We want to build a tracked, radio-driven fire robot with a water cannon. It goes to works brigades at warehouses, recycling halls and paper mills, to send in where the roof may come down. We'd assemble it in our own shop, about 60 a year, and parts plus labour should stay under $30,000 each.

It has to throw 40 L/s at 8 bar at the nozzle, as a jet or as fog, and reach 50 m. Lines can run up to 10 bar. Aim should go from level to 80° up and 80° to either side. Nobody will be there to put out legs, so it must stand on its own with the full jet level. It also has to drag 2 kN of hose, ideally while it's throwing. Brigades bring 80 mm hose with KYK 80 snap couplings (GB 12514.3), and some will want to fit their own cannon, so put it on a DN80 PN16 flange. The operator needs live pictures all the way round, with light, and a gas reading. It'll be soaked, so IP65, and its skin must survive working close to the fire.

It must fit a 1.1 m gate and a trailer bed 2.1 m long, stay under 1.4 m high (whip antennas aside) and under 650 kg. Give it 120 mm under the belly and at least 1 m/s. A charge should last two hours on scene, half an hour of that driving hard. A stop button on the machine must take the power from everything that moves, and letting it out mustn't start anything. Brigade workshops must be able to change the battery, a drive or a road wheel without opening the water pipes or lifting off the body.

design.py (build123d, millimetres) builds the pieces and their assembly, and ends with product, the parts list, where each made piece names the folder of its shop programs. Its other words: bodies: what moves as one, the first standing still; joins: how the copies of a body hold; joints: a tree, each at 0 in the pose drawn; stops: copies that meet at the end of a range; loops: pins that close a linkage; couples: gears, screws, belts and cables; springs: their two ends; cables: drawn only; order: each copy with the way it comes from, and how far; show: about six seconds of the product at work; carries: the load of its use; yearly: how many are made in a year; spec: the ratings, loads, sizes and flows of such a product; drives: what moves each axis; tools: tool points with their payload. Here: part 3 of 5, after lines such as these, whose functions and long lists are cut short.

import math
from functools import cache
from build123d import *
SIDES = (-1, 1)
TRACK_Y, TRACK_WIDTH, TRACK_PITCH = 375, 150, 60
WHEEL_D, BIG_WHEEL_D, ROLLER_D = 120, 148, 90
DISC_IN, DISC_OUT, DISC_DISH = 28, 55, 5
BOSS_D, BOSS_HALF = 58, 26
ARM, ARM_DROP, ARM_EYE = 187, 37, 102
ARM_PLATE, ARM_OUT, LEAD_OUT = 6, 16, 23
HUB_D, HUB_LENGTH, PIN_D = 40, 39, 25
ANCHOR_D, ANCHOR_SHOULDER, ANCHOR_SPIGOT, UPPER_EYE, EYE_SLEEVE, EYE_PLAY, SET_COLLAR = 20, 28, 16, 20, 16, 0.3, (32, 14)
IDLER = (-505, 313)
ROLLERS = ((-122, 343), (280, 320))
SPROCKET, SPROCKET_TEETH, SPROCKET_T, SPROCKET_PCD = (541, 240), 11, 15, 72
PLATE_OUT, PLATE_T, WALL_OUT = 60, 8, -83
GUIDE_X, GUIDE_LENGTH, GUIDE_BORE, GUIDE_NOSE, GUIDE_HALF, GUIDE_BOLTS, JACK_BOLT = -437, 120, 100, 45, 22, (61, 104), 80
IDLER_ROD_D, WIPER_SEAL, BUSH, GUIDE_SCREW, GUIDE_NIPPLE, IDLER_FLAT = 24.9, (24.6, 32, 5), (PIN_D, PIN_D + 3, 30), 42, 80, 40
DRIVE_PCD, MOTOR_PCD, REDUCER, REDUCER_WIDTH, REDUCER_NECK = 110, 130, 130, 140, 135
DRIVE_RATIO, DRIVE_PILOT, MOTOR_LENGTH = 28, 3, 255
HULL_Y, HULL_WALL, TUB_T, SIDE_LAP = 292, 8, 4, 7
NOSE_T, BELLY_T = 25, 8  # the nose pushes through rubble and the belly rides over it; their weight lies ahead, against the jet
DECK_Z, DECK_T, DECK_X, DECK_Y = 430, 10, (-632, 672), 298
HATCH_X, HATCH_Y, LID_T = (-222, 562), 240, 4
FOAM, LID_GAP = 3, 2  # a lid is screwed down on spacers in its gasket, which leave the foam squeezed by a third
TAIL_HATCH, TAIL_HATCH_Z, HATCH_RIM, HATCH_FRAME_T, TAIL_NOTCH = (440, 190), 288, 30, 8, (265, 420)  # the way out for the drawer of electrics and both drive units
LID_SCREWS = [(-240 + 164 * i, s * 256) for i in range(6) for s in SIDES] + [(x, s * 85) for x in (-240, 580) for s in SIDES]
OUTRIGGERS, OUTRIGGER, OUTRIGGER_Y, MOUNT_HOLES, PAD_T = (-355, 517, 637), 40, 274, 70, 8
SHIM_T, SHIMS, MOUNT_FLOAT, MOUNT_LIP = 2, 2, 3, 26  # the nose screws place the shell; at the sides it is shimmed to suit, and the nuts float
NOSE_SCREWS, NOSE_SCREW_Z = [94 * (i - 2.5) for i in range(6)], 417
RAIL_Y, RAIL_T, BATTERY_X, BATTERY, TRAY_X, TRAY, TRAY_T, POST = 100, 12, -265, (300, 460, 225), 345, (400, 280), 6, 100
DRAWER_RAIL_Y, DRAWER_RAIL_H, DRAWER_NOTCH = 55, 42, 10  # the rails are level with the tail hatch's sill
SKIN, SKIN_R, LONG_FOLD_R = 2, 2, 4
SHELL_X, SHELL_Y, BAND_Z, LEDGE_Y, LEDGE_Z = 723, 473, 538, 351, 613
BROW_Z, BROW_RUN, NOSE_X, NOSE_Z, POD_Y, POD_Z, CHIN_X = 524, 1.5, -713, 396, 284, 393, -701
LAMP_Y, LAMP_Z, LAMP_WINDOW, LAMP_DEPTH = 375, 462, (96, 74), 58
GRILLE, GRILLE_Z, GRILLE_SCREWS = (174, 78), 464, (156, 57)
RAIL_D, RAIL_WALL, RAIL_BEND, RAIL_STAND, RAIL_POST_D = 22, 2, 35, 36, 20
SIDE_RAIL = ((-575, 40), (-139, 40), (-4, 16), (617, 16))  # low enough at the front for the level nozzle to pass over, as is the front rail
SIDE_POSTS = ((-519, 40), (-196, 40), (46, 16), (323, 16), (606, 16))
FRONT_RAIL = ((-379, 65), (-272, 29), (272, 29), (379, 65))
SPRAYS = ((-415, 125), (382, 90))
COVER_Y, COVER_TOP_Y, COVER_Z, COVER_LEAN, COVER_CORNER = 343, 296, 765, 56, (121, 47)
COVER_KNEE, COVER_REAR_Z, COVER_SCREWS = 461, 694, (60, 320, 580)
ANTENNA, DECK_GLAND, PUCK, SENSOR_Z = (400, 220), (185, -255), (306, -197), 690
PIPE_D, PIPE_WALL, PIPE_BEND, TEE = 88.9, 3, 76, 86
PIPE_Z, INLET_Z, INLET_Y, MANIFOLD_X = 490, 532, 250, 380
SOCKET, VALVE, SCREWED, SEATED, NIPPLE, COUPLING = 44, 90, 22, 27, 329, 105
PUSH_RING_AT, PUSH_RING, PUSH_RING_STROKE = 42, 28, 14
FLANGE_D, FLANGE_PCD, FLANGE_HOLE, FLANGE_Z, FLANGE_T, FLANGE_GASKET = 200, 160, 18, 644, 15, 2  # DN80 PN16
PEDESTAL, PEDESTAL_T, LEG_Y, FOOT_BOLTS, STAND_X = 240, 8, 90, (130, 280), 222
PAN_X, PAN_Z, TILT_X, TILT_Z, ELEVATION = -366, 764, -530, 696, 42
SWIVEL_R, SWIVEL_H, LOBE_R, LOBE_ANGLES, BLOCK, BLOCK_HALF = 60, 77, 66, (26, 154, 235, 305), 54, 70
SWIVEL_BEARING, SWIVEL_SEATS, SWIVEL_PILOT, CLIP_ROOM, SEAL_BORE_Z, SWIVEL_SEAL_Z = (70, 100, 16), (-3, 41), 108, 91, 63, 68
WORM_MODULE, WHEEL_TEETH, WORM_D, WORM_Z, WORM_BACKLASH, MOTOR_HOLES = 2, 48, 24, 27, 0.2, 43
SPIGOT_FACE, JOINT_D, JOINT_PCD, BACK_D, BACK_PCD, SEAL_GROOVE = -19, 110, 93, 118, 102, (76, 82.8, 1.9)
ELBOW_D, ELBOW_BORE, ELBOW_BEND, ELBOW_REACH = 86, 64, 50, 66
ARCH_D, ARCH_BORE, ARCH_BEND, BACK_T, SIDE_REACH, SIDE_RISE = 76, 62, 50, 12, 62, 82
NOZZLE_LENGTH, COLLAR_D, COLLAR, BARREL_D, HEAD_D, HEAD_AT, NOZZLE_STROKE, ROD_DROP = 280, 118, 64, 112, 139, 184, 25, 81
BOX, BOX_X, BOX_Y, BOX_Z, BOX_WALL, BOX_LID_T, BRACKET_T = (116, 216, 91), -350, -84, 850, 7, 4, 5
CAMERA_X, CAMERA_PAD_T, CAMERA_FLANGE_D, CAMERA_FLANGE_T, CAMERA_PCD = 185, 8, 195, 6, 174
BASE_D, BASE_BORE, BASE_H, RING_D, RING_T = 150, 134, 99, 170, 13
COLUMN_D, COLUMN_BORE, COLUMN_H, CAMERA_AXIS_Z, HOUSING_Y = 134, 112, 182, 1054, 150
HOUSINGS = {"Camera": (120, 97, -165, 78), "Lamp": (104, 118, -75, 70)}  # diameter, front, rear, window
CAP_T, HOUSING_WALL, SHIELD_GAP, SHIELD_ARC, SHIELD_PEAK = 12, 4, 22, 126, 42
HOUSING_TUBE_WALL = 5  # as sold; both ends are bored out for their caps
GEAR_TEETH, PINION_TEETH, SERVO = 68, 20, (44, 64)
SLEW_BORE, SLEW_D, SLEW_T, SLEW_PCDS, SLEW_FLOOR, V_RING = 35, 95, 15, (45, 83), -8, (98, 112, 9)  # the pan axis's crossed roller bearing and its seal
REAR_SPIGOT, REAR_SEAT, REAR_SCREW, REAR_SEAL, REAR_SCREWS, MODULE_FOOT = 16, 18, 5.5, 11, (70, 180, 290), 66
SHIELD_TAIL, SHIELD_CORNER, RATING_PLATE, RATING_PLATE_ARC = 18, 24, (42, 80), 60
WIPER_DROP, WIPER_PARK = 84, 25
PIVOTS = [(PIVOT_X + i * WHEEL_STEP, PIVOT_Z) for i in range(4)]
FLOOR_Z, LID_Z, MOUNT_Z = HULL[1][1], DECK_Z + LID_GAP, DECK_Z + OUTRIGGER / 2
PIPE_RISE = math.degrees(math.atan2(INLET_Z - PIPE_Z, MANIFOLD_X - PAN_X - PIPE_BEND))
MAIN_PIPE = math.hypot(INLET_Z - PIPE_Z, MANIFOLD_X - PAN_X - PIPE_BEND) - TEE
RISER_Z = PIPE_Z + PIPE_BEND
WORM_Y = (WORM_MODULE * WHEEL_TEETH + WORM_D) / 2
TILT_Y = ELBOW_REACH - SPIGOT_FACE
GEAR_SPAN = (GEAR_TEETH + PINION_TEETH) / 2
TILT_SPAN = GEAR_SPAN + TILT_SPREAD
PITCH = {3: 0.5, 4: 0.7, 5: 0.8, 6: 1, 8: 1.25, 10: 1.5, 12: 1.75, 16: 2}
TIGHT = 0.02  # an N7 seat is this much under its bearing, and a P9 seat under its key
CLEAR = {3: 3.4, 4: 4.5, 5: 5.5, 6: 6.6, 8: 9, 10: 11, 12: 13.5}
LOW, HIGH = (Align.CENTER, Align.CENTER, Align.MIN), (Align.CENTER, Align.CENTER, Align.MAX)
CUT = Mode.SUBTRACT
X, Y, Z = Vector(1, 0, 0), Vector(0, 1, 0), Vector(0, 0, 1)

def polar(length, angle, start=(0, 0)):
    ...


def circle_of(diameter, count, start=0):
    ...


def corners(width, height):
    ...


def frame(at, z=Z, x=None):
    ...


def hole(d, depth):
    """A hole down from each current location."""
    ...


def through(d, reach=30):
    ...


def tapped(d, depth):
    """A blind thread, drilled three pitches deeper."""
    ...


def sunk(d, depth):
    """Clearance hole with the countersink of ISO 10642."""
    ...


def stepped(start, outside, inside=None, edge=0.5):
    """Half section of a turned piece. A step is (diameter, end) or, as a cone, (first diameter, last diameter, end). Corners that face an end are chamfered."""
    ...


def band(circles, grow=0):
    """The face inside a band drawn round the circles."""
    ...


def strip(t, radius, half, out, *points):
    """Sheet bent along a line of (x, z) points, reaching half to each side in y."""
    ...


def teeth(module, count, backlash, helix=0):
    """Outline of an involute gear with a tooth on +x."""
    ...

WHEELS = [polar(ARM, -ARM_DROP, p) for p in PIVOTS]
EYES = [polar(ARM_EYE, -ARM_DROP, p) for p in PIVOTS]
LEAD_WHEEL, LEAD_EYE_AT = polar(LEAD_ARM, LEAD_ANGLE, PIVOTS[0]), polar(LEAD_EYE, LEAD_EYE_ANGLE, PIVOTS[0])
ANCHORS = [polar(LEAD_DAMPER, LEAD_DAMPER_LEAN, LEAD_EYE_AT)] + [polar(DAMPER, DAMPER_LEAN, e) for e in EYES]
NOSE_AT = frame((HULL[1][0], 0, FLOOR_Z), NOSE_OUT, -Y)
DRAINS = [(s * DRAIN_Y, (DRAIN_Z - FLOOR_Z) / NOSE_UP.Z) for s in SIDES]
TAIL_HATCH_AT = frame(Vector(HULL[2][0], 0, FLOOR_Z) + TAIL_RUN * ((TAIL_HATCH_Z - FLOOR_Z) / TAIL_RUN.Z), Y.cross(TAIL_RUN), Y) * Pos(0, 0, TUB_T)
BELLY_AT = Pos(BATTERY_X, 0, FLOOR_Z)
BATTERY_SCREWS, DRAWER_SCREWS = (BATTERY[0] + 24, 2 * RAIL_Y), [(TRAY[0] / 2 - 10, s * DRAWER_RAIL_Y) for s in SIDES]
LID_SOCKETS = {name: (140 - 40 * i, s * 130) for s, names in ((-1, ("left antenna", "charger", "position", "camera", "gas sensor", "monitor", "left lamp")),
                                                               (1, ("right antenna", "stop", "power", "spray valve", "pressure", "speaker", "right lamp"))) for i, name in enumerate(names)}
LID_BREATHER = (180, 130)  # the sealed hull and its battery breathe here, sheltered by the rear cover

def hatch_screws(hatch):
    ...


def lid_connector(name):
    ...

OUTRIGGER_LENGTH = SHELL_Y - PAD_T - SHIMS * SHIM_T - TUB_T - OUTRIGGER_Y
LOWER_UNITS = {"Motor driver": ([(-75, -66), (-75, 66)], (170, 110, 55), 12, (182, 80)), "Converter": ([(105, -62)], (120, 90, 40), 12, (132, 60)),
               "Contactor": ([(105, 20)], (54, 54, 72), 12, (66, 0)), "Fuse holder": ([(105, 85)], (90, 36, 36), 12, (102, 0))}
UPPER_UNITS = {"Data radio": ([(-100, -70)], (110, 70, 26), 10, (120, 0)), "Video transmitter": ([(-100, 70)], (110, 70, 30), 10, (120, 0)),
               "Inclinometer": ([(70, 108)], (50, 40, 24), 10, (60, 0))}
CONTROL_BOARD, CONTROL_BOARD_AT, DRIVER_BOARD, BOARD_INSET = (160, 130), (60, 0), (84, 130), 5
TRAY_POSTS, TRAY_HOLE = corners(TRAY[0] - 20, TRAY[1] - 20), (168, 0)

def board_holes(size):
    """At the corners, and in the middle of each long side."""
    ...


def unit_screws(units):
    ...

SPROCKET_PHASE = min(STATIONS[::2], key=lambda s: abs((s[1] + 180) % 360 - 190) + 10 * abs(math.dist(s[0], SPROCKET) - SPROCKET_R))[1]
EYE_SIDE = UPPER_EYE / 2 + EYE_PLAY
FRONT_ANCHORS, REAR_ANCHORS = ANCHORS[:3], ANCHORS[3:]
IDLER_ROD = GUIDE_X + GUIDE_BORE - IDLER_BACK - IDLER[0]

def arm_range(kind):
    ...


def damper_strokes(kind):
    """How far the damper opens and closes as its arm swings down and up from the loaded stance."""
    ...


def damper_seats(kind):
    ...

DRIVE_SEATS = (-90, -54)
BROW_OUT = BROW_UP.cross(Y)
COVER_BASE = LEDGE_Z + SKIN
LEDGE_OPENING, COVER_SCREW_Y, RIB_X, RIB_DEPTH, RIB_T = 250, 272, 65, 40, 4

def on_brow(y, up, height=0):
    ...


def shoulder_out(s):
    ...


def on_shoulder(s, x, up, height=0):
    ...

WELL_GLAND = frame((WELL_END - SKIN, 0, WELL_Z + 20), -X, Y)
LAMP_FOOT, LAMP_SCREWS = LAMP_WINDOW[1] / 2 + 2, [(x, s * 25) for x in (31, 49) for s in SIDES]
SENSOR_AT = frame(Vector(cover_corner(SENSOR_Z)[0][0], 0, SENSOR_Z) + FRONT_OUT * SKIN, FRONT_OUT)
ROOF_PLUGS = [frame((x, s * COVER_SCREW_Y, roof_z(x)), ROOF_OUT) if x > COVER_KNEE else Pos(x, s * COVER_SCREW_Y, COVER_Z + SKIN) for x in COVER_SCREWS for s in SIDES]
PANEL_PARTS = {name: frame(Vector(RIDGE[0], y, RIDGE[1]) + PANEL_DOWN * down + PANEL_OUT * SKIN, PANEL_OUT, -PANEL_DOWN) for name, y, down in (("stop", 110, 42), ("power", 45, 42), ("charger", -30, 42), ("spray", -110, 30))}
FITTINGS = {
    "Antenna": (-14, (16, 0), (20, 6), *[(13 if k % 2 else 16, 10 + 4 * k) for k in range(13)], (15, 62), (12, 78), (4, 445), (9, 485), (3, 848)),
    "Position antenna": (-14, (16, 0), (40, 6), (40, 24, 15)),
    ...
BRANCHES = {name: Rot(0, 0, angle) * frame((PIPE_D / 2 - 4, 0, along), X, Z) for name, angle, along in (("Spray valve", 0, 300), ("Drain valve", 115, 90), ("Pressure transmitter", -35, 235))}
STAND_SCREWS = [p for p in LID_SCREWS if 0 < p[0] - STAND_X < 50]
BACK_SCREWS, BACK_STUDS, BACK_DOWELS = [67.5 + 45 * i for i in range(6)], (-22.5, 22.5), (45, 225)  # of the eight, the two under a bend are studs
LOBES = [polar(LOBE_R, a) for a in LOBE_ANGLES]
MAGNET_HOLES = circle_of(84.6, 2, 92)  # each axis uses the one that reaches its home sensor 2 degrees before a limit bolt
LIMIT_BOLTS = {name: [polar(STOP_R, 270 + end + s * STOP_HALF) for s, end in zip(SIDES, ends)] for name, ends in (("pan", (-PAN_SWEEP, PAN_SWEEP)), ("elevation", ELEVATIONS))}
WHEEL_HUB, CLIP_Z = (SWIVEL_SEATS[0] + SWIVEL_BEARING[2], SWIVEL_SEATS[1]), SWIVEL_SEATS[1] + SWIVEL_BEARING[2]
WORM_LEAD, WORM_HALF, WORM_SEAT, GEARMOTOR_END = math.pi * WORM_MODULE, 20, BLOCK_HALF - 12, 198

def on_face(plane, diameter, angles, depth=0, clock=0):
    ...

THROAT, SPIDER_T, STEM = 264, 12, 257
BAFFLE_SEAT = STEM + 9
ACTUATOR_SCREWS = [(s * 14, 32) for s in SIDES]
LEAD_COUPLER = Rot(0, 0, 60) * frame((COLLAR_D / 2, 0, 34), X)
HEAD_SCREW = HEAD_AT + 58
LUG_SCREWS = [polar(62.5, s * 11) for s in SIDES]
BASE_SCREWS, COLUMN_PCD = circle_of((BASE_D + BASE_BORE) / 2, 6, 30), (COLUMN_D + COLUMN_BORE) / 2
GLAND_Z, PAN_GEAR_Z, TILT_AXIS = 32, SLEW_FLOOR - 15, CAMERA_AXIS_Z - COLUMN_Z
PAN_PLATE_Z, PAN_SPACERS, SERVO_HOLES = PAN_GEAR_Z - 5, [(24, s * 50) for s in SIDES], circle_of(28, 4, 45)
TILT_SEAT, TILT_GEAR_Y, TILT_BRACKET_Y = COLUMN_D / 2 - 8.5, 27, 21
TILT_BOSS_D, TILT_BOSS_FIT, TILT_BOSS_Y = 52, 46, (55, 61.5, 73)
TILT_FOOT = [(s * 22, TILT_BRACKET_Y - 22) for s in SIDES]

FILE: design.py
@cache
def make_pan_spindle():
    with BuildPart() as spindle:
        revolve(stepped(PAN_GEAR_Z, [(24.98, SLEW_FLOOR), (SLEW_BORE - 0.03, RING_T), (58, RING_T + 1), (RING_D, 2 * RING_T), (COLUMN_BORE - 0.1, 2 * RING_T + 3)], [(14, 2 * RING_T + 3)]), Axis.Z)
        revolve(stepped(RING_T, [(V_RING[1], RING_T + V_RING[2])], [(V_RING[0], RING_T + V_RING[2])], 0), Axis.Z, mode=CUT)
        with Locations(*[(*p, 2 * RING_T + 3) for p in circle_of(SLEW_PCDS[0], 8, 22.5)]):
            sunk(4, RING_T + 3)
        with Locations((11.5, 0, PAN_GEAR_Z)):
            Box(3, 20, 13, align=(Align.MIN, Align.CENTER, Align.MIN), mode=CUT)
        with Locations(*[frame((*p, RING_T + 1), -Z) for p in circle_of(COLUMN_PCD, 6)]):
            sunk(4, RING_T)
        with Locations(*[(*p, 2 * RING_T + 3) for p in TILT_FOOT]):
            tapped(4, 8)
    return spindle.part


@cache
def make_camera_gear():
    with BuildPart() as gear:
        extrude(teeth(1, GEAR_TEETH, 0.08), 6)
        revolve(stepped(0, [(40, 13), (28.5, 15)], edge=0), Axis.Z)
        through(25)
        with Locations(frame((20, 0, 9.5), X)):
            hole(4, 9)
    return gear.part


@cache
def make_camera_pinion():
    with BuildPart() as pinion:
        extrude(teeth(1, PINION_TEETH, 0.08), 7)
        revolve(stepped(0, [(16, 14)], edge=0), Axis.Z)
        through(6)
        with Locations(frame((8, 0, 10.5), X)):
            hole(3, 6)
    return pinion.part


@cache
def make_servo_case():
    with BuildPart() as case:
        revolve(stepped(-SERVO[1], [(SERVO[0], 0), (22, 2)]), Axis.Z)
        through(6.1, 16)
        with Locations(*SERVO_HOLES):
            hole(3, 7)
    return case.part


@cache
def make_servo_shaft():
    with BuildPart() as shaft:
        revolve(stepped(-15.9, [(6, 22)], edge=0), Axis.Z)
        with Locations((2.5, 0, 6)):
            Box(2, 6, 16, align=(Align.MIN, Align.CENTER, Align.MIN), mode=CUT)
    return shaft.part


@cache
def make_pan_motor_plate():
    with BuildPart() as plate:
        extrude(band([(-6, 0, 22), (*PAN_SPACERS[0], 8), (GEAR_SPAN, 0, 21), (*PAN_SPACERS[1], 8)]), -3)
        through(15)
        with Locations(*[(0, s * 16) for s in SIDES]):
            through(3)
        with Locations(*PAN_SPACERS):
            through(CLEAR[4])
        with Locations((GEAR_SPAN, 0)):
            through(22.2)
            with Locations(*SERVO_HOLES):
                through(3.2)
    return plate.part


@cache
def make_slip_ring_stator():
    with BuildPart() as ring:
        revolve(stepped(-38, [(22, -3), (42, 0)], edge=0), Axis.Z)
        hole(8.1, 30)
        with Locations(*[(0, s * 16) for s in SIDES]):
            through(CLEAR[3], 3)
    return ring.part


@cache
def make_slip_ring_rotor():
    with BuildPart() as ring:
        revolve(stepped(-29.9, [(8, 18)], edge=0), Axis.Z)
    return ring.part


@cache
def make_camera_column():
    with BuildPart() as column:
        revolve(stepped(0, [(COLUMN_D, COLUMN_H)], [(COLUMN_BORE, COLUMN_H)]), Axis.Z)
        with Locations(*[frame((*p, z), way) for p in circle_of(COLUMN_PCD, 6) for z, way in ((COLUMN_H, Z), (0, -Z))]):
            tapped(4, 9)
        with Locations(*[frame((0, s * COLUMN_D / 2, TILT_AXIS), Y * s) for s in SIDES]):
            hole(TILT_BOSS_D + 0.4, COLUMN_D / 2 - TILT_BOSS_Y[1])
            hole(TILT_BOSS_FIT, 20)
    return column.part


@cache
def make_tilt_boss():
    """It holds a tilt bearing, and outside that a lip seal."""
    start, collar, end = TILT_BOSS_Y
    with BuildPart() as boss:
        revolve(stepped(start, [(TILT_BOSS_FIT - 0.05, collar), (TILT_BOSS_D, end)], [(32, TILT_SEAT), (37 - TIGHT, end - 7), (40, end)]), Axis.Z)
    return boss.part


@cache
def make_column_lid():
    with BuildPart() as lid:
        revolve(stepped(-7, [(COLUMN_BORE - 0.1, 0), (COLUMN_D, 7)], [(COLUMN_BORE - 8, 3), (0, 7)], 0.8), Axis.Z)
        with Locations(*[(*p, 7) for p in circle_of(COLUMN_PCD, 6)]):
            sunk(4, 7)
    return lid.part


@cache
def make_tilt_bracket():
    """From the top of the spindle's pilot; its x runs along the tilt axis."""
    motor = TILT_AXIS - TILT_SPAN - 3
    with BuildPart() as bracket:
        add(strip(3, 3, 30, -Z, (TILT_BRACKET_Y - 38, 3), (TILT_BRACKET_Y - 3, 3), (TILT_BRACKET_Y - 3, motor + 21)))
        through(14, 4)
        with Locations(*[(y, x) for x, y in TILT_FOOT]):
            through(CLEAR[4], 4)
        with Locations(frame((TILT_BRACKET_Y, 0, motor), X, Y)):
            through(22.2, 4)
            with Locations(*SERVO_HOLES):
                through(3.2, 4)
    return bracket.part


TILT_END, HUB_AT, HUB_SCREW = TILT_SEAT + 7 + 30, TILT_SEAT + 7, TILT_BOSS_Y[2] + 8
TILT_FLATS = (-HUB_SCREW, TILT_GEAR_Y + 7.5, HUB_SCREW)


@cache
def make_tilt_shaft():
    with BuildPart() as shaft:
        revolve(stepped(-TILT_END, [(24.98, -HUB_AT), (25, HUB_AT), (24.98, TILT_END)], [(14, TILT_END)]), Axis.Z)
        with Locations(*[(11.5, 0, z) for z in TILT_FLATS]):
            Box(3, 20, 10, align=(Align.MIN, Align.CENTER, Align.CENTER), mode=CUT)
        with Locations(frame((0, 12.5, 0), Y)):
            hole(12, 12)
    return shaft.part


@cache
def make_housing_hub(kind):
    """From the bearing's inner ring outward, through the lip seal and the housing's wall."""
    end = HOUSING_Y - math.sqrt((HOUSINGS[kind][0] / 2 - HOUSING_TUBE_WALL) ** 2 - 22 ** 2) + 0.5
    with BuildPart() as hub:
        revolve(stepped(HUB_AT, [(28, TILT_BOSS_Y[2] + 1), (44, round(end))], [(25, round(end))]), Axis.Z)
        with Locations(frame((22, 0, HUB_SCREW), X)):
            hole(6, 11)
    return hub.part


def housing_thread(kind):
    return HOUSINGS[kind][0] - 2 * HOUSING_WALL + 2


def rear_screws(d, z):
    """Unevenly spaced, so that a rear cap goes on one way only and the camera stands level."""
    return [frame((*polar(d / 2, a), z), Vector(*polar(1, a))) for a in REAR_SCREWS]

@cache
def make_housing_tube(kind):
    """Along the line of sight, x up, with the hub on +y."""
    (d, front, rear, _), thread = HOUSINGS[kind], housing_thread(kind)
    bore, land = d - 2 * HOUSING_WALL, rear + CAP_T + REAR_SEAL - 1.5
    seat = [(bore + 1, land), (bore + 1, bore, land + 1.5), (bore, rear + CAP_T + REAR_SEAT)]
    with BuildPart() as tube:
        revolve(stepped(rear + CAP_T, [(d, front - CAP_T)], [*seat, (d - 2 * HOUSING_TUBE_WALL, front - CAP_T - 20), (bore, front - CAP_T - 16), (thread, front - CAP_T - 3), (thread + 0.4, front - CAP_T)]), Axis.Z)
        with Locations(*[Rot(0, 0, 0 if kind == "Camera" else 180) * p for p in rear_screws(d, rear + CAP_T + REAR_SCREW)]):
            sunk(4, HOUSING_WALL + 1)
        with Locations(frame((0, d / 2, 0), Y)):
            hole(44.2, 20)
        if kind == "Camera":
            with Locations(frame((-d / 2, 0, 0), -X)):
                hole(8, 10)
    return tube.part


@cache
def make_front_cap(kind):
    (d, _, _, window), thread = HOUSINGS[kind], housing_thread(kind)
    with BuildPart() as cap:
        revolve(stepped(-12, [(thread, -2.5), (thread - 2, 0), (d, CAP_T)], [(thread - 12, 2), (window - 8, CAP_T - 6), (window + 0.4, CAP_T)], 1), Axis.Z)
    return cap.part


@cache
def make_rear_cap(kind):
    """It slides in without turning, with the module on it."""
    d = HOUSINGS[kind][0]
    bore = d - 2 * HOUSING_WALL
    with BuildPart() as cap:
        revolve(stepped(-REAR_SPIGOT, [(bore - 0.1, -REAR_SEAL - 2.8), (bore - 3.2, -REAR_SEAL), (bore - 0.1, 2 - REAR_SEAL), (bore + 0.9, 0), (d, CAP_T)], [(bore - 18, 0), (0, CAP_T)]), Axis.Z)
        with Locations(*[frame((s * MODULE_FOOT / 2, 0, 0), -Z) for s in SIDES]):
            tapped(4, 7)
        with Locations(*rear_screws(bore + 0.9, -REAR_SCREW)):
            tapped(4, 5)
    return cap.part


@cache
def make_window(kind):
    with BuildPart() as glass:
        Cylinder(HOUSINGS[kind][3] / 2, 6, align=HIGH)
    return glass.part


@cache
def make_module(kind):
    """Zoom camera or seven-LED lamp, from the rear cap forward."""
    _, front, rear, _ = HOUSINGS[kind]
    length = front - rear - CAP_T - 11
    with BuildPart() as module:
        with BuildSketch():
            SlotOverall(MODULE_FOOT + 10, 24)
        extrude(amount=3)
        if kind == "Camera":
            Box(56, 52, length - 40, align=LOW)
            Cylinder(27, length, align=LOW)
            with Locations((0, 0, length)):
                Cone(12, 23, 8, align=HIGH, mode=CUT)
        else:
            Cylinder(24, length - 30, align=LOW)
            with Locations((0, 0, length)):
                Cylinder(32.5, 34, align=HIGH)
                with Locations((0, 0), *circle_of(42, 6, 30)):
                    Cone(3, 10, 8, align=HIGH, mode=CUT)
                with GridLocations(MODULE_FOOT, 0, 2, 1):
                    hole(9, 34)  # the driver's way to the screws
        with Locations(*[(s * MODULE_FOOT / 2, 0) for s in SIDES]):
            through(CLEAR[4], 3)
    return module.part


def shield_sizes(kind):
    """Inner radius, height of its centre over the housing's, and where the posts stand."""
    d, front, rear, _ = HOUSINGS[kind]
    return d / 2 + 12, SHIELD_GAP - 12, (rear + 40, front - 45)


@cache
def make_sunshield(kind):
    _, front, rear, _ = HOUSINGS[kind]
    radius, _, posts = shield_sizes(kind)
    with BuildPart() as shield:
        revolve(Rot(0, 0, -SHIELD_ARC / 2) * stepped(rear - SHIELD_TAIL, [(2 * radius + 2, front + SHIELD_PEAK)], [(2 * radius, front + SHIELD_PEAK)], 0), Axis.Z, SHIELD_ARC)
        for s in SIDES:
            out = Vector(*polar(1, s * (SHIELD_ARC / 2 - math.degrees(SHIELD_CORNER / (2 * radius + 1)))))
            with BuildSketch(Plane(out * radius + Z * (front + SHIELD_PEAK - SHIELD_CORNER), Z, out * -s)), Locations((0, -SHIELD_CORNER / 2)):
                Rectangle(2 * SHIELD_CORNER, 2 * SHIELD_CORNER, align=Align.MIN)
                Circle(SHIELD_CORNER + 0.1, mode=CUT)
            extrude(amount=10, both=True, mode=CUT)
        with Locations(*[frame((radius, 0, z), X) for z in posts]):
            through(CLEAR[4], 3)
    return shield.part


@cache
def make_shield_post():
    with BuildPart() as post:
        revolve(stepped(0, [(10, SHIELD_GAP - 0.2)]), Axis.Z)
        with Locations((0, 0, SHIELD_GAP - 0.2)):
            tapped(4, 9)
    return post.part


WIPER_Z, WIPER_SCREWS = HOUSINGS["Camera"][1] - 30, [(0, s * 16) for s in SIDES]


@cache
def make_wiper_bracket():
    """Round the wiper's shaft; x points up to the housing."""
    with BuildPart() as bracket:
        extrude(band([(0, 0, 24), (26, 0, 23)]), 5)
        with Locations((WIPER_DROP, 0)):
            through(HOUSINGS["Camera"][0] + 0.1)
        through(20.3)
        Box(30, 20.3, 20, align=(Align.MAX, Align.CENTER, Align.CENTER), mode=CUT)
        with Locations(*WIPER_SCREWS):
            through(CLEAR[4])
    return bracket.part


@cache
def make_wiper_case():
    with BuildPart() as case:
        revolve(stepped(-105, [(46, -22), (42, 0), (20, 28)], edge=0), Axis.Z)
        through(6.1, 28)
        with Locations(*WIPER_SCREWS):
            hole(4, 10)
    return case.part


@cache
def make_wiper_arm():
    """The drive's shaft with its sprung arm and blade."""
    face = HOUSINGS["Camera"][1] - WIPER_Z
    with BuildPart() as arm:
        revolve(stepped(-27.9, [(6, face + 1), (16, face + 12)], edge=0), Axis.Z)
        extrude(Pos(0, 0, face + 7) * band([(0, 0, 6), (WIPER_DROP + 6, 0, 3)]), 3)
        with Locations((WIPER_DROP + 2, 0, face + 0.02)):
            Box(56, 5, 8, align=LOW)
    return arm.part


# ================================================================ where each copy stands, what holds it, and the order of assembly

PLACES, BODIES, JOINS, JOINTS, ORDER = {}, {"hull": []}, [], [], []
COUPLES, LOOPS, STOPS, SPRINGS, DRIVES, BOUGHT = [], [], [], [], [], {}
SCREW_NAMES = {"ISO4762": "Cap screw", "ISO7380": "Button screw", "ISO10642": "Countersunk screw", "ISO4026": "Set screw", "ISO4017": "Hexagon bolt", "DIN931": "Shank bolt", "DIN6921": "Flange bolt"}


def way_of(place, v=Z):
    return (place * Pos(v)).position - place.position


def thread(d, start, way, length, male=False, pitch=None):
    return {"male": male, "d": d, "pitch": pitch or PITCH[d], "from": list(Vector(start)), "to": list(Vector(start) + Vector(way) * length)}


def put(piece, place, body="hull"):
    PLACES.setdefault(piece, []).append(place)
    BODIES.setdefault(body, []).append(f"{piece}-{len(PLACES[piece])}")
    return BODIES[body][-1]


def step(steps, copies, way=None, travel=0, **more):
    steps.append({"put": copies if isinstance(copies, list) else [copies], **({"from": list(way), "travel": travel} if way is not None else {}), **more})
    return copies


def fit(steps, piece, place, way=None, travel=0, body="hull", **joins):
    """One copy in one step; joins: weld=[copies], press=[copies] and so on."""
    copy = step(steps, put(piece, place, body), way, travel)
    JOINS.extend([copy, other, kind] for kind, others in joins.items() for other in others)
    return copy


def group(steps, name, inner, way=None, travel=0, **more):
    steps.append({"group": name, "steps": inner})
    step(steps, "@" + name, way, travel, **more)


def screws(steps, standard, d, length, places, body="hull", onward=None):
    """Every screw is set with thread locker; those that reach into the hull, the control box or the camera have sealant under their heads too."""
    piece = f"{SCREW_NAMES[standard]} M{d}x{length}"
    BOUGHT[piece] = {"bought": f"{standard} M{d}x{length}", "finish": "blackened steel" if standard == "ISO7380" else "stainless steel"}
    if standard == "DIN6921":
        BOUGHT[piece].update(bought=f"hexagon flange bolt DIN 6921 M{d}x{length}", material="steel", finish="zinc steel", threads=[thread(d, (0, 0, 0), -Z, length, True)])
    if standard == "DIN931":
        BOUGHT[piece].update(bought=f"hexagon bolt with shank DIN 931 M{d}x{length} 8.8", material="steel", finish="zinc steel", threads=[thread(d, (0, 0, -length), Z, 2 * d + 6, True)])
    copies = [put(piece, p, body) for p in places]
    if onward:
        steps.extend({"put": [c], "path": [list(way_of(p) * (length + 2)), *map(list, onward(p))]} for c, p in zip(copies, places))
        return copies
    for way in sorted({tuple(round(v, 5) + 0 for v in way_of(p)) for p in places}):
        step(steps, [c for c, p in zip(copies, places) if (way_of(p) - Vector(way)).length < 1e-3], way, length + 2)
    return copies


def bearing(steps, number, place, way, inner_body, outer_body, shaft=None, seat=None, travel=20):
    inner, outer = put(f"Bearing {number} inner", place, inner_body), put(f"Bearing {number} outer", place, outer_body)
    step(steps, [inner, outer], way, travel)
    JOINS.extend([ring, other, "press"] for ring, other in ((inner, shaft), (outer, seat)) if other)
    return inner, outer


def joint(name, on, place, span=None, kind="hinge", axis=None, **more):
    JOINTS.append({"name": name, "type": kind, "on": on, "moves": name, "at": list(place.position), "axis": list(axis or way_of(place)), **({"range": span} if span else {}), **more})


def drive(name, by, rated, peak, speed, **more):
    DRIVES.append({"joint": name, "by": list(by), "rated": rated, "peak": peak, "speed": speed, **more})


def upright(x, z, y, angle=0):
    """For a plate drawn with y up."""
    return frame((x, y, z), -Y, X) * Rot(0, 0, angle)


FLIP = Rot(180, 0, 0)


def lay_hull():
    tub = fit(ORDER, "Hull tub", Pos())
    nose = fit(ORDER, "Hull nose", NOSE_AT, Z, 50, weld=[tub])
    for s in SIDES:
        fit(ORDER, "Floor rail", upright(TRAY_X, FLOOR_Z, s * DRAWER_RAIL_Y), Z, 300, weld=[tub])
    fit(ORDER, "Belly frame", BELLY_AT, Z, 300, weld=[tub])
    sides = [fit(ORDER, "Hull side", upright(0, 0, s * (HULL_Y - HULL_WALL / 2)), Y * s, 50, weld=[tub, nose]) for s in SIDES]
    bracket = fit(ORDER, "Nose bracket", Pos(), -X, 50, weld=[nose])
    for y in NOSE_SCREWS:
        fit(ORDER, "Weld nut M6", frame((NOSE_X + TUB_T, y, NOSE_SCREW_Z), X), Z, 30, weld=[bracket])
    fit(ORDER, "Hatch frame", TAIL_HATCH_AT, way_of(TAIL_HATCH_AT), 20, weld=[tub])
    deck = fit(ORDER, "Deck", Pos(0, 0, DECK_Z), Z, 50, weld=[tub, nose, *sides])
    for x in OUTRIGGERS:
        for s in SIDES:
            root = frame((x, s * OUTRIGGER_Y, MOUNT_Z), Y * s, Z)
            tube = fit(ORDER, "Outrigger", root, Z, 50, weld=[deck])
            end = root * Pos(0, 0, OUTRIGGER_LENGTH)
            plate = fit(ORDER, "Outrigger plate", end, Y * s, 30, weld=[tube])
            for k in SIDES:
                fit(ORDER, "Cage nut M6", end * Pos(0, k * MOUNT_HOLES / 2) * FLIP, Y * -s, 15, weld=[plate])
    screws(ORDER, "ISO4017", 10, 16, [NOSE_AT * Pos(*p) for p in DRAINS])  # the hull's drain plugs


def wheel_set(steps, name, at, d, carrier, boss):
    """An axle in two bearings with a disc on each end."""
    axle = fit(steps, "Wheel axle", at, way_of(at), 90, name)
    for end in (at, at * FLIP):
        bearing(steps, 6204, end * Pos(0, 0, BOSS_HALF - 14), way_of(end), name, carrier, axle, boss, 45)
        disc = fit(steps, "Large wheel disc" if d == BIG_WHEEL_D else "Wheel disc", end, way_of(end), 30, name)
        screws(steps, "DIN6921", 12, 20, [end * Pos(0, 0, DISC_OUT - DISC_DISH)], name)
    joint(name, carrier, at, axis=-Y)
    return name, disc


def through_hatch(place):
    return [Vector(0, 0, 300) - place.position, Z * 300]


def lay_running_gear(s):
    side, out, runners = ("left" if s < 0 else "right"), Y * s, []

    def lane(p, w=0):
        return frame((p[0], s * (TRACK_Y + w), p[1]), out, X)

    for piece, points in (("Pivot pin", PIVOTS), ("Anchor pin", FRONT_ANCHORS), ("Rear anchor pin", REAR_ANCHORS), ("Roller axle", ROLLERS)):
        step(ORDER, [put(piece, lane(p)) for p in points], out, 20)
        screws(ORDER, "DIN6921", 10, 20, [lane(p, WALL_OUT - HULL_WALL) * FLIP for p in points], onward=through_hatch)
    guide, unit = lane((GUIDE_X, IDLER[1])), []
    block = fit(unit, "Idler guide", guide)
    fit(unit, "Guide bush", guide * frame((WIPER_SEAL[2], 0, 0), X), -X, 40, press=[block])
    fit(unit, "Rod wiper", guide * frame((0, 0, 0), X), -X, 10, press=[block])
    fit(unit, "Grease nipple", guide * Pos(GUIDE_NIPPLE, 0, GUIDE_HALF), out, 12)
    group(ORDER, f"{side} idler guide", unit, out, 20)
    screws(ORDER, "DIN6921", 12, 20, [guide * Pos(x, 0, WALL_OUT - HULL_WALL) * FLIP for x in GUIDE_BOLTS], onward=through_hatch)

    # The shaft in its housing from outside; reducer and motor slide onto it, and onto the housing's pilot, from inside, by way of the tail hatch
    track, rotor, geared = f"{side} track", f"{side} rotor", []
    still = lane(SPROCKET)
    turning, wall = still * Rot(0, 0, -s * SPROCKET_PHASE), still * Pos(0, 0, WALL_OUT - HULL_WALL)
    motor = wall * frame((-REDUCER_NECK, 0, -REDUCER_WIDTH / 2), -X, Y)
    _, output, pinion = step(geared, [put("Reducer case", wall), put("Reducer output", turning * Pos(0, 0, WALL_OUT - HULL_WALL - 5.2), track), put("Reducer input", motor * Pos(0, 0, -5), rotor)])
    by = step(geared, [put("Motor stator", motor), put("Motor rotor", motor, rotor)], -X, 60)
    JOINS.append([pinion, by[1], "press"])  # the key drives it, and the reducer's own bearing holds it
    screws(geared, "ISO4762", 8, 25, [motor * Pos(*p, 12) for p in circle_of(MOTOR_PCD, 4, 45)])
    # No press force goes through the balls: the outboard bearing goes onto the bare shaft by its inner ring, and into the housing by its outer ring;
    # the inboard one is pushed by both rings at once, with the shaft's end and the housing on the anvil. The seal comes last, over a fitting sleeve.
    unit, spindle = [], []
    shaft = fit(spindle, "Drive shaft", turning, body=track)
    _, ring = bearing(spindle, 6007, still * Pos(0, 0, DRIVE_SEATS[1]), -out, track, "hull", shaft, travel=130)
    housing = fit(unit, "Shaft housing", still, press=[ring])
    group(unit, f"{side} shaft and bearing", spindle, out, 150)
    bearing(unit, 6007, still * Pos(0, 0, DRIVE_SEATS[0]), -out, track, "hull", shaft, housing, 95)
    fit(unit, "Circlip 35", turning * Pos(0, 0, DRIVE_SEATS[0] - 1.5), -out, 85, track, snap=[shaft])
    fit(unit, "Shaft seal", still * Pos(0, 0, -39), out, 60, press=[housing])
    for piece, w in (("Key 8x7x50", -135), ("Key 10x8x40", -7.5)):
        fit(unit, piece, turning * Pos(11, 0, w), way_of(turning, X), 10, track, press=[shaft])
    fit(unit, "O-ring 87x3", still * Pos(0, 0, WALL_OUT + 1.15), -out, 90)
    group(ORDER, f"{side} shaft unit", unit, out, 100)
    group(ORDER, f"{side} drive unit", geared, path=[list(out * -78), list(Z * 35), list(X * 620)])
    screws(ORDER, "ISO4762", 8, 35, [still * Pos(*p, WALL_OUT + 12) for p in circle_of(DRIVE_PCD, 6)])
    fit(ORDER, "Sprocket hub", turning, out, 60, track)
    sprocket = fit(ORDER, "Sprocket", turning, out, 40, track)
    screws(ORDER, "ISO4017", 10, 30, [turning * Pos(*p, SPROCKET_T / 2) for p in circle_of(SPROCKET_PCD, 6)], track)
    fit(ORDER, "End washer", turning * Pos(0, 0, 16), out, 20, track)
    screws(ORDER, "DIN6921", 12, 20, [turning * Pos(0, 0, 21)], track)
    joint(track, "hull", still, axis=-Y)
    joint(rotor, "hull", motor)
    COUPLES.append({"follows": rotor, "drive": track, "ratio": -DRIVE_RATIO * s, "between": [pinion, output], "unit": True})
    drive(track, by, 170, 400, 640, brake=True)  # 1.2 m/s, and a steady pull of 3.2 kN from both tracks, about what they grip with

    for i, p in enumerate(ROLLERS, 1):
        name, unit, seat = f"{side} roller {i}", [], Pos(0, 0, DISC_OUT - 10)
        roller = fit(unit, "Roller", lane(p), body=name)
        bearing(unit, 6003, lane(p) * FLIP * seat, -out, "hull", name, seat=roller)
        fit(unit, "Roller spacer", lane(p), out, 110)
        bearing(unit, 6003, lane(p) * seat, out, "hull", name, seat=roller)
        group(ORDER, name, unit, out, 130)
        screws(ORDER, "DIN6921", 10, 16, [lane(p, DISC_OUT)])
        joint(name, "hull", lane(p), axis=-Y)
        runners.append((name, roller))

    # Swing arms, each with its wheel and damper. The bell crank of the first wheel straddles the second wheel's arm.
    def arm(i):
        lead, name, unit = i == 0, f"{side} arm {i + 1}", []
        pivot, wheel, eye = (PIVOTS[0], LEAD_WHEEL, LEAD_EYE_AT) if lead else (PIVOTS[i - 1], WHEELS[i - 1], EYES[i - 1])
        half = LEAD_OUT if lead else ARM_OUT
        boss, plates = fit(unit, "Wheel boss", lane(wheel), body=name), []
        for k in SIDES:
            plates.append(fit(unit, "Crank plate" if lead else "Arm plate", upright(*pivot, s * (TRACK_Y + k * half), 0 if lead else -ARM_DROP), out * k, 30, name, weld=[boss]))
        seats = [(k, k * (HUB_LENGTH + 0.5), [plate]) for k, plate in zip(SIDES, plates)] if lead else [(1, 0, plates)]
        hubs = [fit(unit, "Arm hub", lane(pivot, w), out * k, 45, name, weld=to) for k, w, to in seats]
        for hub, (k, w, _) in zip(hubs, seats):
            fit(unit, "Pivot bush", lane(pivot, w - 15), out * k, 45, name, press=[hub])
        runners.append(wheel_set(unit, f"{side} wheel {i + 1}", lane(wheel), BIG_WHEEL_D if lead else WHEEL_D, name, boss))
        axis = Vector(eye[0] - ANCHORS[i][0], 0, eye[1] - ANCHORS[i][1]).normalized()
        kind = "Short damper" if lead else "Heavy damper" if wheel == WHEELS[-1] else "Damper"
        top, damper, rod, strut = frame(lane(ANCHORS[i]).position, axis, Y.cross(axis)), f"{side} damper {i + 1}", f"{side} rod {i + 1}", []
        seat, (opens, closes) = [top * Pos(0, 0, z) for z in damper_seats(kind)], damper_strokes(kind)
        parts = step(strut, [put(f"{kind} body", top, damper), put(f"{kind} rod", top, rod), put(f"{kind} spring", seat[0], damper)])
        fit(strut, "Long eye sleeve" if lead else "Eye sleeve", lane(eye), out, 50, name)
        group(unit, f"{side} strut {i + 1}", strut, -axis, 60)
        screws(unit, "DIN931", 10, 75 if lead else 60, [lane(eye, half + ARM_PLATE / 2)], name)
        fit(unit, "Lock nut M10", lane(eye, -half - ARM_PLATE / 2) * FLIP, -out, 20, name)
        joint(name, "hull", lane(pivot), arm_range(kind), axis=Y if lead else -Y)
        joint(damper, "hull", top, axis=Y)
        joint(rod, damper, top, [-closes, opens], "slide")
        LOOPS.append({"between": [rod, name], "at": list(lane(eye).position), "axis": [0, 1, 0]})
        SPRINGS.append({"copy": parts[2], "from": [damper, list(seat[0].position)], "to": [rod, list(seat[1].position)]})
        STOPS.extend({"joint": name, "at": at, "between": parts[:2]} for at in arm_range(kind))
        return name, unit

    pair = []
    group(pair, *arm(1))
    group(pair, *arm(0), -X, 120)
    group(ORDER, f"{side} front arms", pair, out, 150)
    for i in (2, 3, 4):
        fit(ORDER, "Pivot spacer", lane(PIVOTS[i - 1], -PLATE_OUT), out, 130)
        group(ORDER, *arm(i), out, 150)
        fit(ORDER, "Pivot spacer", lane(PIVOTS[i - 1], PLATE_OUT - 40), out, 50)
    step(ORDER, [put("Anchor spacer", lane(p, EYE_SIDE)) for p in FRONT_ANCHORS], out, 55)
    step(ORDER, [put("Set collar", lane(p, EYE_SIDE)) for p in REAR_ANCHORS], out, 60)
    screws(ORDER, "ISO4026", 6, 6, [lane(p, EYE_SIDE) * frame(((ANCHOR_D - 0.05) / 2 + 6, 0, SET_COLLAR[1] / 2), X) for p in REAR_ANCHORS])

    unit, push = [], frame(lane(IDLER).position, X, out)
    boss = fit(unit, "Wheel boss", lane(IDLER))
    fit(unit, "Idler rod", push, X, 30, weld=[boss])
    runners.append(wheel_set(unit, f"{side} idler", lane(IDLER), BIG_WHEEL_D, "hull", boss))
    group(ORDER, f"{side} idler unit", unit, -X, GUIDE_BORE)
    fit(ORDER, "Thin nut M16", frame((guide * Pos(GUIDE_LENGTH, 0, 0)).position, X), X, 10)
    screws(ORDER, "ISO4017", 16, JACK_BOLT, [push * Pos(0, 0, IDLER_ROD + JACK_BOLT)])
    screws(ORDER, "ISO4026", 8, 12, [guide * Pos(GUIDE_SCREW, 0, GUIDE_HALF + 0.5)])
    belt = step(ORDER, put("Track", upright(0, 0, s * TRACK_Y)), in_place="wound")  # it is levered on from the side with the idler run back, then tensioned
    COUPLES.extend({"follows": name, "drive": track, "between": [sprocket, copy], "belt": belt} for name, copy in runners)

    fit(ORDER, "Outer plate", upright(0, 0, s * (TRACK_Y + PLATE_OUT + PLATE_T / 2)), out, 30)
    screws(ORDER, "DIN6921", 10, 20, [lane(p, PLATE_OUT + PLATE_T) for p in PIVOTS[1:3] + FRONT_ANCHORS])
    step(ORDER, [put("Pivot cap", lane(p, PLATE_OUT + PLATE_T)) for p in PIVOTS[::3]], out, 20)
    screws(ORDER, "ISO10642", 10, 30, [lane(p, PLATE_OUT + PLATE_T + 9) for p in PIVOTS[::3]])


BATTERY_Z = FLOOR_Z - TUB_T - LID_GAP + RAIL_T
LOWER_TRAY = Pos(TRAY_X, 0, FLOOR_Z + DRAWER_RAIL_H)
UPPER_TRAY = LOWER_TRAY * Pos(0, 0, TRAY_T + POST)


def lay_board(steps, piece, size, at, body="hull"):
    step(steps, [put("Board post", at * Pos(*p), body) for p in board_holes(size)], way_of(at), 10)
    fit(steps, piece, at * Pos(0, 0, 10), way_of(at), 120, body)
    screws(steps, "ISO4762", 3, 6, [at * Pos(*p, 11.6) for p in board_holes(size)], body)


def lay_battery():
    seat, unit = BELLY_AT * FLIP * Pos(0, 0, TUB_T), []
    cover = fit(unit, "Belly cover", seat * Pos(0, 0, LID_GAP))
    for s in SIDES:
        fit(unit, "Battery rail", Pos(BATTERY_X, s * RAIL_Y, BATTERY_Z - RAIL_T), Z, 20, weld=[cover])
    fit(unit, "Belly gasket", seat * Pos(0, 0, LID_GAP - FOAM), Z, 20)
    step(unit, [put("Gasket spacer M6", seat * Pos(*p)) for p in hatch_screws("belly")], Z, 10)
    fit(unit, "Battery", Pos(BATTERY_X, 0, BATTERY_Z), Z, 20)
    screws(unit, "ISO4762", 6, 12, [Pos(BATTERY_X + x, y, BATTERY_Z + 3) for x, y in corners(*BATTERY_SCREWS)])
    group(ORDER, "battery unit", unit, -Z, 250)
    screws(ORDER, "ISO7380", 6, 25, [seat * Pos(*p, LID_GAP + BELLY_T) for p in hatch_screws("belly")])


def lay_electrics():
    """Both trays are one drawer. It slides out of the tail hatch on its leads, and the drive units follow it, with lid, pipework and shell in place."""
    drawer, lower, upper = [], LOWER_TRAY * Pos(0, 0, TRAY_T), UPPER_TRAY * Pos(0, 0, TRAY_T)

    def lay_units(top, units):
        step(drawer, [put(unit, top * Pos(*p)) for unit, (places, *_) in units.items() for p in places], Z, 30)
        screws(drawer, "ISO4762", 4, 8, [top * Pos(*p, 3) for p in unit_screws(units)])

    fit(drawer, "Lower tray", LOWER_TRAY)
    lay_units(lower, LOWER_UNITS)
    step(drawer, [put("Tray post", lower * Pos(*p)) for p in TRAY_POSTS], Z, 30)
    plate = fit(drawer, "Upper tray", UPPER_TRAY, Z, 30)
    screws(drawer, "ISO4762", 6, 16, [upper * Pos(*p) for p in TRAY_POSTS])
    lay_units(upper, UPPER_UNITS)
    fit(drawer, "Tray grommet", UPPER_TRAY * Pos(*TRAY_HOLE, -1), Z, 20, glue=[plate])
    lay_board(drawer, "Control board", CONTROL_BOARD, upper * Pos(*CONTROL_BOARD_AT))
    group(ORDER, "drawer", drawer, X, 620)
    screws(ORDER, "ISO4762", 6, 16, [lower * Pos(*p) for p in DRAWER_SCREWS], onward=lambda place: [X * 220])
    step(ORDER, [put("Gasket spacer M6", Pos(*p, DECK_Z)) for p in LID_SCREWS], Z, 10)
    fit(ORDER, "Lid gasket", Pos(0, 0, DECK_Z), Z, 30)
    fit(ORDER, "Lid", Pos(0, 0, LID_Z), Z, 30)
    screws(ORDER, "ISO4762", 6, 16, [Pos(*p, LID_Z + LID_T) for p in LID_SCREWS if p not in STAND_SCREWS])
    step(ORDER, [put(lid_connector(name), Pos(*p, LID_Z + LID_T)) for name, p in LID_SOCKETS.items()], Z, 15)
    fit(ORDER, "Hull breather", Pos(*LID_BREATHER, LID_Z + LID_T), Z, 15)
    seat, out = TAIL_HATCH_AT * Pos(0, 0, HATCH_FRAME_T), way_of(TAIL_HATCH_AT)
    fit(ORDER, "Hatch gasket", seat, out, 20)
    step(ORDER, [put("Gasket spacer M6", seat * Pos(*p)) for p in hatch_screws("tail")], out, 10)
    fit(ORDER, "Hatch cover", seat * Pos(0, 0, LID_GAP), out, 20)
    screws(ORDER, "ISO4762", 6, 12, [seat * Pos(*p, LID_GAP + LID_T) for p in hatch_screws("tail")])


MAIN = frame((PAN_X + PIPE_BEND, 0, PIPE_Z), Z, X) * Rot(0, 90 - PIPE_RISE, 0) * Rot(0, 0, 180)
SPRAY_SOCKET, PRESSURE_SOCKET = MAIN * BRANCHES["Spray valve"], MAIN * BRANCHES["Pressure transmitter"]
INLET_END = SOCKET + VALVE + NIPPLE - SCREWED - SEATED + COUPLING
INLETS = [frame((MANIFOLD_X + PIPE_BEND, s * INLET_Y, INLET_Z), X) for s in SIDES]


def lay_pipework():
    """Welded, then tested at 16 bar; the threads are made up with pipe sealant."""
    unit, along = [], way_of(MAIN)
    elbow = fit(unit, "Pipe elbow", frame((PAN_X + PIPE_BEND, 0, RISER_Z), -Y, -X))
    riser = fit(unit, "Riser", Pos(PAN_X, 0, RISER_Z), Z, 20, weld=[elbow])
    top = fit(unit, "Pedestal top", Pos(PAN_X, 0, RISER_Z), Z, 90, weld=[riser])
    fit(unit, "Riser flange", Pos(PAN_X, 0, FLANGE_Z), Z, 20, weld=[riser])
    pipe = fit(unit, "Main pipe", MAIN, along, 20, weld=[elbow])
    for s in SIDES:
        fit(unit, "Pedestal leg", frame((PAN_X, 0, DECK_Z), Z, Y * s), Y * s, 80, weld=[top])
    fit(unit, "Pipe stand", Pos(), -Z, 50, weld=[pipe])
    for branch in BRANCHES.values():
        fit(unit, "Branch socket", MAIN * branch, way_of(MAIN * branch), 20, weld=[pipe])
    tee = fit(unit, "Pipe tee", MAIN * Pos(0, 0, MAIN_PIPE + TEE), along, 20, weld=[pipe])
    for s, inlet in zip(SIDES, INLETS):
        cross = fit(unit, "Cross pipe", frame((MANIFOLD_X, s * TEE, INLET_Z), Y * s), Y * s, 20, weld=[tee])
        bend = fit(unit, "Pipe elbow", frame((MANIFOLD_X + PIPE_BEND, s * (INLET_Y - PIPE_BEND), INLET_Z), Z * -s, -X), Y * s, 20, weld=[cross])
        fit(unit, "Inlet socket", inlet, X, 20, weld=[bend])
    step(unit, [put("Check valve", p * Pos(0, 0, SOCKET)) for p in INLETS], X, 30)
    for piece, branch in BRANCHES.items():
        fit(unit, piece, MAIN * branch * Pos(0, 0, 30), way_of(MAIN * branch), 15)
    group(ORDER, "pipework", unit, Z, 80)
    screws(ORDER, "DIN6921", 10, 20, [Pos(PAN_X + x, y, DECK_Z + PEDESTAL_T) for x, y in corners(*FOOT_BOLTS)])
    screws(ORDER, "ISO4762", 6, 20, [Pos(*p, LID_Z + LID_T + TUB_T) for p in STAND_SCREWS])


def panel_part(steps, piece, place, d):
    fit(steps, piece, place, way_of(place), 50)
    step(steps, put(f"Panel nut M{d}", place * Pos(0, 0, -SKIN) * FLIP), path=[list(way_of(place) * FITTINGS.get(piece, (-20,))[0]), [0, 0, -250]])


def lay_rail(steps, piece, points, plane, out, posts, on):
    feet = [fit(steps, "Rail post", frame((plane * Pos(*p)).position - out * RAIL_STAND, out, way_of(plane, Vector(along))), out, 20, weld=[on]) for p, along in posts]
    rail = fit(steps, piece, plane, out, 30, weld=feet)
    return [(plane * frame(a, Vector(a) - Vector(b)), rail) for a, b in (points[:2], points[:-3:-1])]


LAMPS = [frame((-SHELL_X, s * LAMP_Y, LAMP_Z), -X, Y) for s in SIDES]
ROOF_Z = COVER_Z + SKIN

def lay_shell():
    # The corner seams are welded full length and ground round before the coat; the free lower edges come with EDGE_BREAK.
    unit = []
    nose = fit(unit, "Shell nose", Pos())
    for s in SIDES:
        fit(unit, "Pod cheek", upright(0, 0, s * (POD_Y - SKIN / 2)), X, 40, weld=[nose])
    shelves = [Pos(p.position - Z * LAMP_FOOT) for p in LAMPS]
    for shelf in shelves:
        fit(unit, "Lamp bracket", shelf, X, 60, weld=[nose])
    sides = [fit(unit, f"Shell side {name}", Pos(), X, 60, weld=[nose]) for name in ("left", "right")]
    fit(unit, "Well floor", Pos(), Z, 60, weld=[nose, *sides])
    fit(unit, "Shell tail", Pos(), X, 40, weld=sides)
    ends = []
    for s, side in zip(SIDES, sides):
        for x in OUTRIGGERS:
            fit(unit, "Shell pad", frame((x, s * SHELL_Y, MOUNT_Z), Y * -s, X), Y * -s, 20, weld=[side])
        for x in COVER_SCREWS:
            fit(unit, "Weld nut M6", Pos(x, s * COVER_SCREW_Y, LEDGE_Z) * FLIP, -Z, 20, weld=[side])
        ends += lay_rail(unit, "Side rail", SIDE_RAIL, frame(on_shoulder(s, 0, 0, RAIL_STAND), shoulder_out(s) * -s, X), shoulder_out(s), [(p, X) for p in SIDE_POSTS], side)
    arms = [(Vector(a) + (Vector(b) - Vector(a)) * 0.16, Vector(b) - Vector(a)) for a, b in (FRONT_RAIL[:2], FRONT_RAIL[:-3:-1])]
    ends += lay_rail(unit, "Front rail", FRONT_RAIL, frame(on_brow(0, 0, RAIL_STAND), -BROW_OUT, Y), BROW_OUT, arms + [((s * 209, FRONT_RAIL[1][1]), X) for s in SIDES], nose)
    for place, rail in ends:
        fit(unit, "Rail plug", place, way_of(place), 15, weld=[rail])
    step(unit, [put("Head lamp", p) for p in LAMPS], path=[[80, 0, 0], [0, 0, -200]])
    screws(unit, "ISO4762", 6, 12, [shelf * Pos(*p, -SKIN) * FLIP for shelf in shelves for p in LAMP_SCREWS])
    mouth = frame((NOSE_X, 0, GRILLE_Z), -X, Y)
    fit(unit, "Speaker", mouth, X, 50)
    fit(unit, "Grille", mouth * Pos(0, 0, SKIN), -X, 20)
    screws(unit, "ISO7380", 5, 12, [mouth * Pos(*p, 2 * SKIN) for p in corners(*GRILLE_SCREWS)])
    for s in SIDES:
        for p in SPRAYS:
            seat = frame(on_shoulder(s, *p), shoulder_out(s))
            step(unit, put("Spray nozzle", seat), path=[list(shoulder_out(s) * -25), [0, 0, -400]])
            step(unit, put("Panel nut M10", seat), path=[list(shoulder_out(s) * 19.5), list(on_shoulder(s, 0, 0) - on_shoulder(s, 0, 40)), list(shoulder_out(s) * 40)])
    panel_part(unit, "Cable gland", WELL_GLAND, 16)

    cover = []
    roof = fit(cover, "Cover roof", Pos())
    flanks = [fit(cover, f"Cover side {name}", Pos(), Y * s, 40, weld=[roof]) for s, name in zip(SIDES, ("left", "right"))]
    for s in SIDES:
        fit(cover, "Roof rib", Pos(CAMERA_X + s * RIB_X, 0, 0), -Z, 160, weld=[roof, *flanks])
    for s, flank in zip(SIDES, flanks):
        fit(cover, "Cover rail", frame((COVER_SCREWS[1], s * COVER_SCREW_Y, COVER_BASE), Z, X * s), -Z, 20, weld=[flank])
    fit(cover, "Camera pad", Pos(CAMERA_X, 0, ROOF_Z), Z, 20, weld=[roof])
    panel = fit(cover, "Switch panel", Pos(), Z, 40, weld=[roof])
    for s, name in zip(SIDES, ("left", "right")):
        fit(cover, f"Panel cheek {name}", Pos(), Y * s, 30, weld=[panel, roof])
    for piece, place in (("Stop button", PANEL_PARTS["stop"]), ("Power switch", PANEL_PARTS["power"]), ("Charging socket", PANEL_PARTS["charger"]), ("Spray head", PANEL_PARTS["spray"]), ("Gas sensor", SENSOR_AT)):
        panel_part(cover, piece, place, 22)
    for piece, p in (("Cable gland", DECK_GLAND), ("Position antenna", PUCK), *[("Antenna", (ANTENNA[0], s * ANTENNA[1])) for s in SIDES]):
        panel_part(cover, piece, Pos(*p, ROOF_Z), 16)
    group(ORDER, "shell", unit, path=[[-6, 0, 0], [0, 0, 400]])
    for k in range(SHIMS):
        step(ORDER, [put("Shell shim", frame((x, s * (SHELL_Y - PAD_T - k * SHIM_T), MOUNT_Z), Y * -s, X)) for x in OUTRIGGERS for s in SIDES], -Z, 200)
    screws(ORDER, "ISO7380", 6, 30, [frame((x + a * MOUNT_HOLES / 2, s * (SHELL_Y + SKIN), MOUNT_Z), Y * s) for x in OUTRIGGERS for a in SIDES for s in SIDES])
    screws(ORDER, "ISO7380", 6, 12, [frame((NOSE_X - SKIN, y, NOSE_SCREW_Z), -X) for y in NOSE_SCREWS])
    step(ORDER, [put("Inlet nipple", p * Pos(0, 0, SOCKET + VALVE - SCREWED)) for p in INLETS], X, 180)
    for name, inlet in zip(("left push ring", "right push ring"), INLETS):
        mouth = inlet * Pos(0, 0, INLET_END - COUPLING)
        pair = step(ORDER, [put("Hose coupling", mouth), put("Push ring", mouth, name)], X, 30)
        joint(name, "hull", mouth, [0, PUSH_RING_STROKE], "slide", holds_by="hand")
        STOPS.extend({"joint": name, "at": at, "between": pair} for at in (0, PUSH_RING_STROKE))
    group(ORDER, "rear cover", cover, Z, 80)
    screws(ORDER, "ISO4762", 6, 16, [Pos(x, s * COVER_SCREW_Y, COVER_BASE + 6) for x in COVER_SCREWS for s in SIDES], onward=lambda place: [Z * 160])
    for place in ROOF_PLUGS:
        fit(ORDER, "Roof plug", place, way_of(place), 10, snap=[roof])


PAN, TILT = Pos(PAN_X, 0, PAN_Z), frame((TILT_X, TILT_Y, TILT_Z), Y, -X)
JET = Vector(-math.cos(math.radians(ELEVATION)), 0, math.sin(math.radians(ELEVATION)))
NOZZLE = frame(Vector(TILT_X, 0, TILT_Z) + JET * ELBOW_REACH, JET, JET.cross(Y)) * Rot(0, 0, 60)  # one screw round from straight down, so that the actuator clears the ledges
CONTROL_BOX = frame((BOX_X, BOX_Y, BOX_Z), -Y, X)


def lay_swivel(steps, name, at, turn, inner, outer, motor_end, ratio, ends, long_screws=()):
    """A swivel, built up on the flange that takes its spigot; the worm goes in last. At 10 bar the jet puts 10 kN on a bearing that bears 21."""
    spin, up, worm_body, unit = at * Rot(0, 0, turn), way_of(at), f"{name} worm", []
    fit(steps, "O-ring 76x2.5", at * Pos(0, 0, SPIGOT_FACE + 0.95), up, 10, inner)
    spigot = fit(steps, "Swivel spigot", spin, up, 15, inner)
    screws(steps, "ISO10642", 6, 20, [spin * Pos(*p, -9) for p in circle_of(JOINT_PCD, 6, 30)], inner)
    cap = fit(unit, "Swivel cap", at, body=outer)
    limits = screws(unit, "ISO4762", 8, 8, [at * Pos(*p, -8) * FLIP for p in LIMIT_BOLTS[name]], outer)
    group(steps, f"{name} cap", unit, up, 95)
    STOPS.extend({"joint": name, "at": end, "between": [bolt, spigot]} for bolt, end in zip(limits, ends))
    bearing(steps, 61914, at * Pos(0, 0, SWIVEL_SEATS[0]), up, inner, outer, spigot, cap, 85)
    fit(steps, "Key 8x5x20", spin * Pos(32.5, 0, WORM_Z), way_of(spin, X), 10, inner, press=[spigot])
    wheel = fit(steps, "Worm wheel", spin, up, 70, inner)
    fit(steps, "Home magnet", spin * Pos(*MAGNET_HOLES[motor_end > 0], WORM_Z + 3), up, 15, inner, glue=[wheel])
    _, ring = bearing(steps, 61914, at * Pos(0, 0, SWIVEL_SEATS[1]), up, inner, outer, spigot, travel=40)
    fit(steps, "Circlip 70", at * Pos(0, 0, CLIP_Z), up, 25, inner, snap=[spigot])
    fit(steps, "O-ring 66x2.5", at * Pos(0, 0, SWIVEL_SEAL_Z + 1.7), up, 15, inner)
    housing = fit(steps, "Swivel housing", at, up, 85, outer, press=[ring])
    screws(steps, "ISO4762", 6, 85, [at * Pos(*p, SWIVEL_H) for p in LOBES if p not in long_screws], outer)
    barrel = at * frame((0, WORM_Y, WORM_Z), X * motor_end, -Y)
    shaft, along = barrel * Rot(0, 0, motor_end * WHEEL_TEETH * turn), way_of(barrel)
    worm = step(steps, put("Worm", shaft, worm_body), along, 145, lead=WORM_LEAD, at=list(barrel.position))
    for end in (barrel, barrel * FLIP):
        bearing(steps, 6201, end * Pos(0, 0, WORM_SEAT), way_of(end), worm_body, outer, worm, housing)
    motor, cover = barrel * Pos(0, 0, BLOCK_HALF), barrel * FLIP * Pos(0, 0, BLOCK_HALF)
    fit(steps, "Worm cover", cover, -along, 10, outer)
    by = step(steps, [put("Gearmotor case", motor, outer), put("Gearmotor shaft", shaft * Pos(0, 0, BLOCK_HALF), worm_body)], along, 15)
    screws(steps, "ISO4762", 4, 16, [motor * Pos(*p, 8) for p in corners(MOTOR_HOLES, MOTOR_HOLES)], outer)
    screws(steps, "ISO4762", 4, 12, [cover * Pos(*p, 6) for p in corners(MOTOR_HOLES, MOTOR_HOLES)], outer)
    for piece, k in (("Home sensor", motor_end), ("Grease nipple", -motor_end)):
        fit(steps, piece, at * frame((k * SWIVEL_R, 0, WORM_Z), X * k), way_of(at, X * k), 12, outer)
    fit(steps, "O-ring 76x2.5", at * Pos(0, 0, SWIVEL_H - 0.95), up, 10, outer)
    joint(worm_body, outer, barrel)
    COUPLES.append({"follows": worm_body, "drive": name, "ratio": ratio * motor_end, "between": [worm, wheel]})
    drive(name, by, 60, 100, 10)  # the worm locks itself


def lay_nozzle(steps):
    unit, body, slide = [], "elevation", "nozzle sleeve"
    fit(unit, "Nozzle body", NOZZLE, body=body)
    fit(unit, "Nozzle spider", NOZZLE, -JET, 15, body)
    fit(unit, "Nozzle stem", NOZZLE, JET, THROAT, body)
    screws(unit, "ISO4017", 8, 25, [NOZZLE * FLIP], body)
    fit(unit, "Nozzle baffle", NOZZLE, JET, 15, body)
    screws(unit, "ISO4762", 8, 25, [NOZZLE * Pos(0, 0, BAFFLE_SEAT)], body)
    fit(unit, "O-ring 72x2.5", NOZZLE * Pos(0, 0, THROAT - 38.3), JET, 65, body)  # greased, and squeezed by 12 %
    fit(steps, "O-ring 76x2.5", NOZZLE * Pos(0, 0, -0.95), JET, 10, body)
    group(steps, "nozzle", unit, JET, 20)
    screws(steps, "ISO4762", 6, 80, [NOZZLE * Pos(*p, COLLAR + 6) for p in circle_of(JOINT_PCD, 6, 30)], body)
    fit(steps, "Nozzle sleeve", NOZZLE, JET, 220, slide)
    fit(steps, "Nozzle head", NOZZLE, JET, 100, slide)
    screws(steps, "ISO4026", 8, 12, [NOZZLE * frame((0, s * (BARREL_D / 2 + 12), HEAD_SCREW), Y * s) for s in SIDES], slide)
    down = way_of(NOZZLE, X)
    fit(steps, "Sleeve lug", NOZZLE * Pos(0, 0, HEAD_AT), down, 30, slide)
    screws(steps, "ISO4762", 4, 12, [NOZZLE * Pos(*p, HEAD_AT - 5) * FLIP for p in LUG_SCREWS], slide)
    by = step(steps, [put("Actuator case", NOZZLE, body), put("Actuator rod", NOZZLE * Pos(ROD_DROP, 0, 0), slide)], down, 40)
    screws(steps, "ISO4762", 5, 40, [NOZZLE * frame((COLLAR_D / 2 + 28, y, z), X) for y, z in ACTUATOR_SCREWS], body)
    screws(steps, "ISO4762", 6, 16, [NOZZLE * Pos(ROD_DROP, 0, HEAD_AT)], slide)
    fit(steps, "Lead coupler", NOZZLE * LEAD_COUPLER, way_of(NOZZLE * LEAD_COUPLER), 12, body)
    joint(slide, body, NOZZLE, [0, NOZZLE_STROKE], "slide")
    STOPS.extend({"joint": slide, "at": at, "between": by} for at in (0, NOZZLE_STROKE))
    drive(slide, by, 400, 600, 6)


def lay_studs(steps, plane, dowels, clock=0):
    """In the face that a cast flange comes to lie on. The dowels take the jet's twist."""
    step(steps, [put("Dowel 6x16", p, "pan") for p in on_face(plane, BACK_PCD, dowels, 7.5, clock)], -plane.z_dir, 12)
    screws(steps, "ISO4026", 6, 30, [p * FLIP for p in on_face(plane, BACK_PCD, BACK_STUDS, BACK_T + 6.5, clock)], "pan")
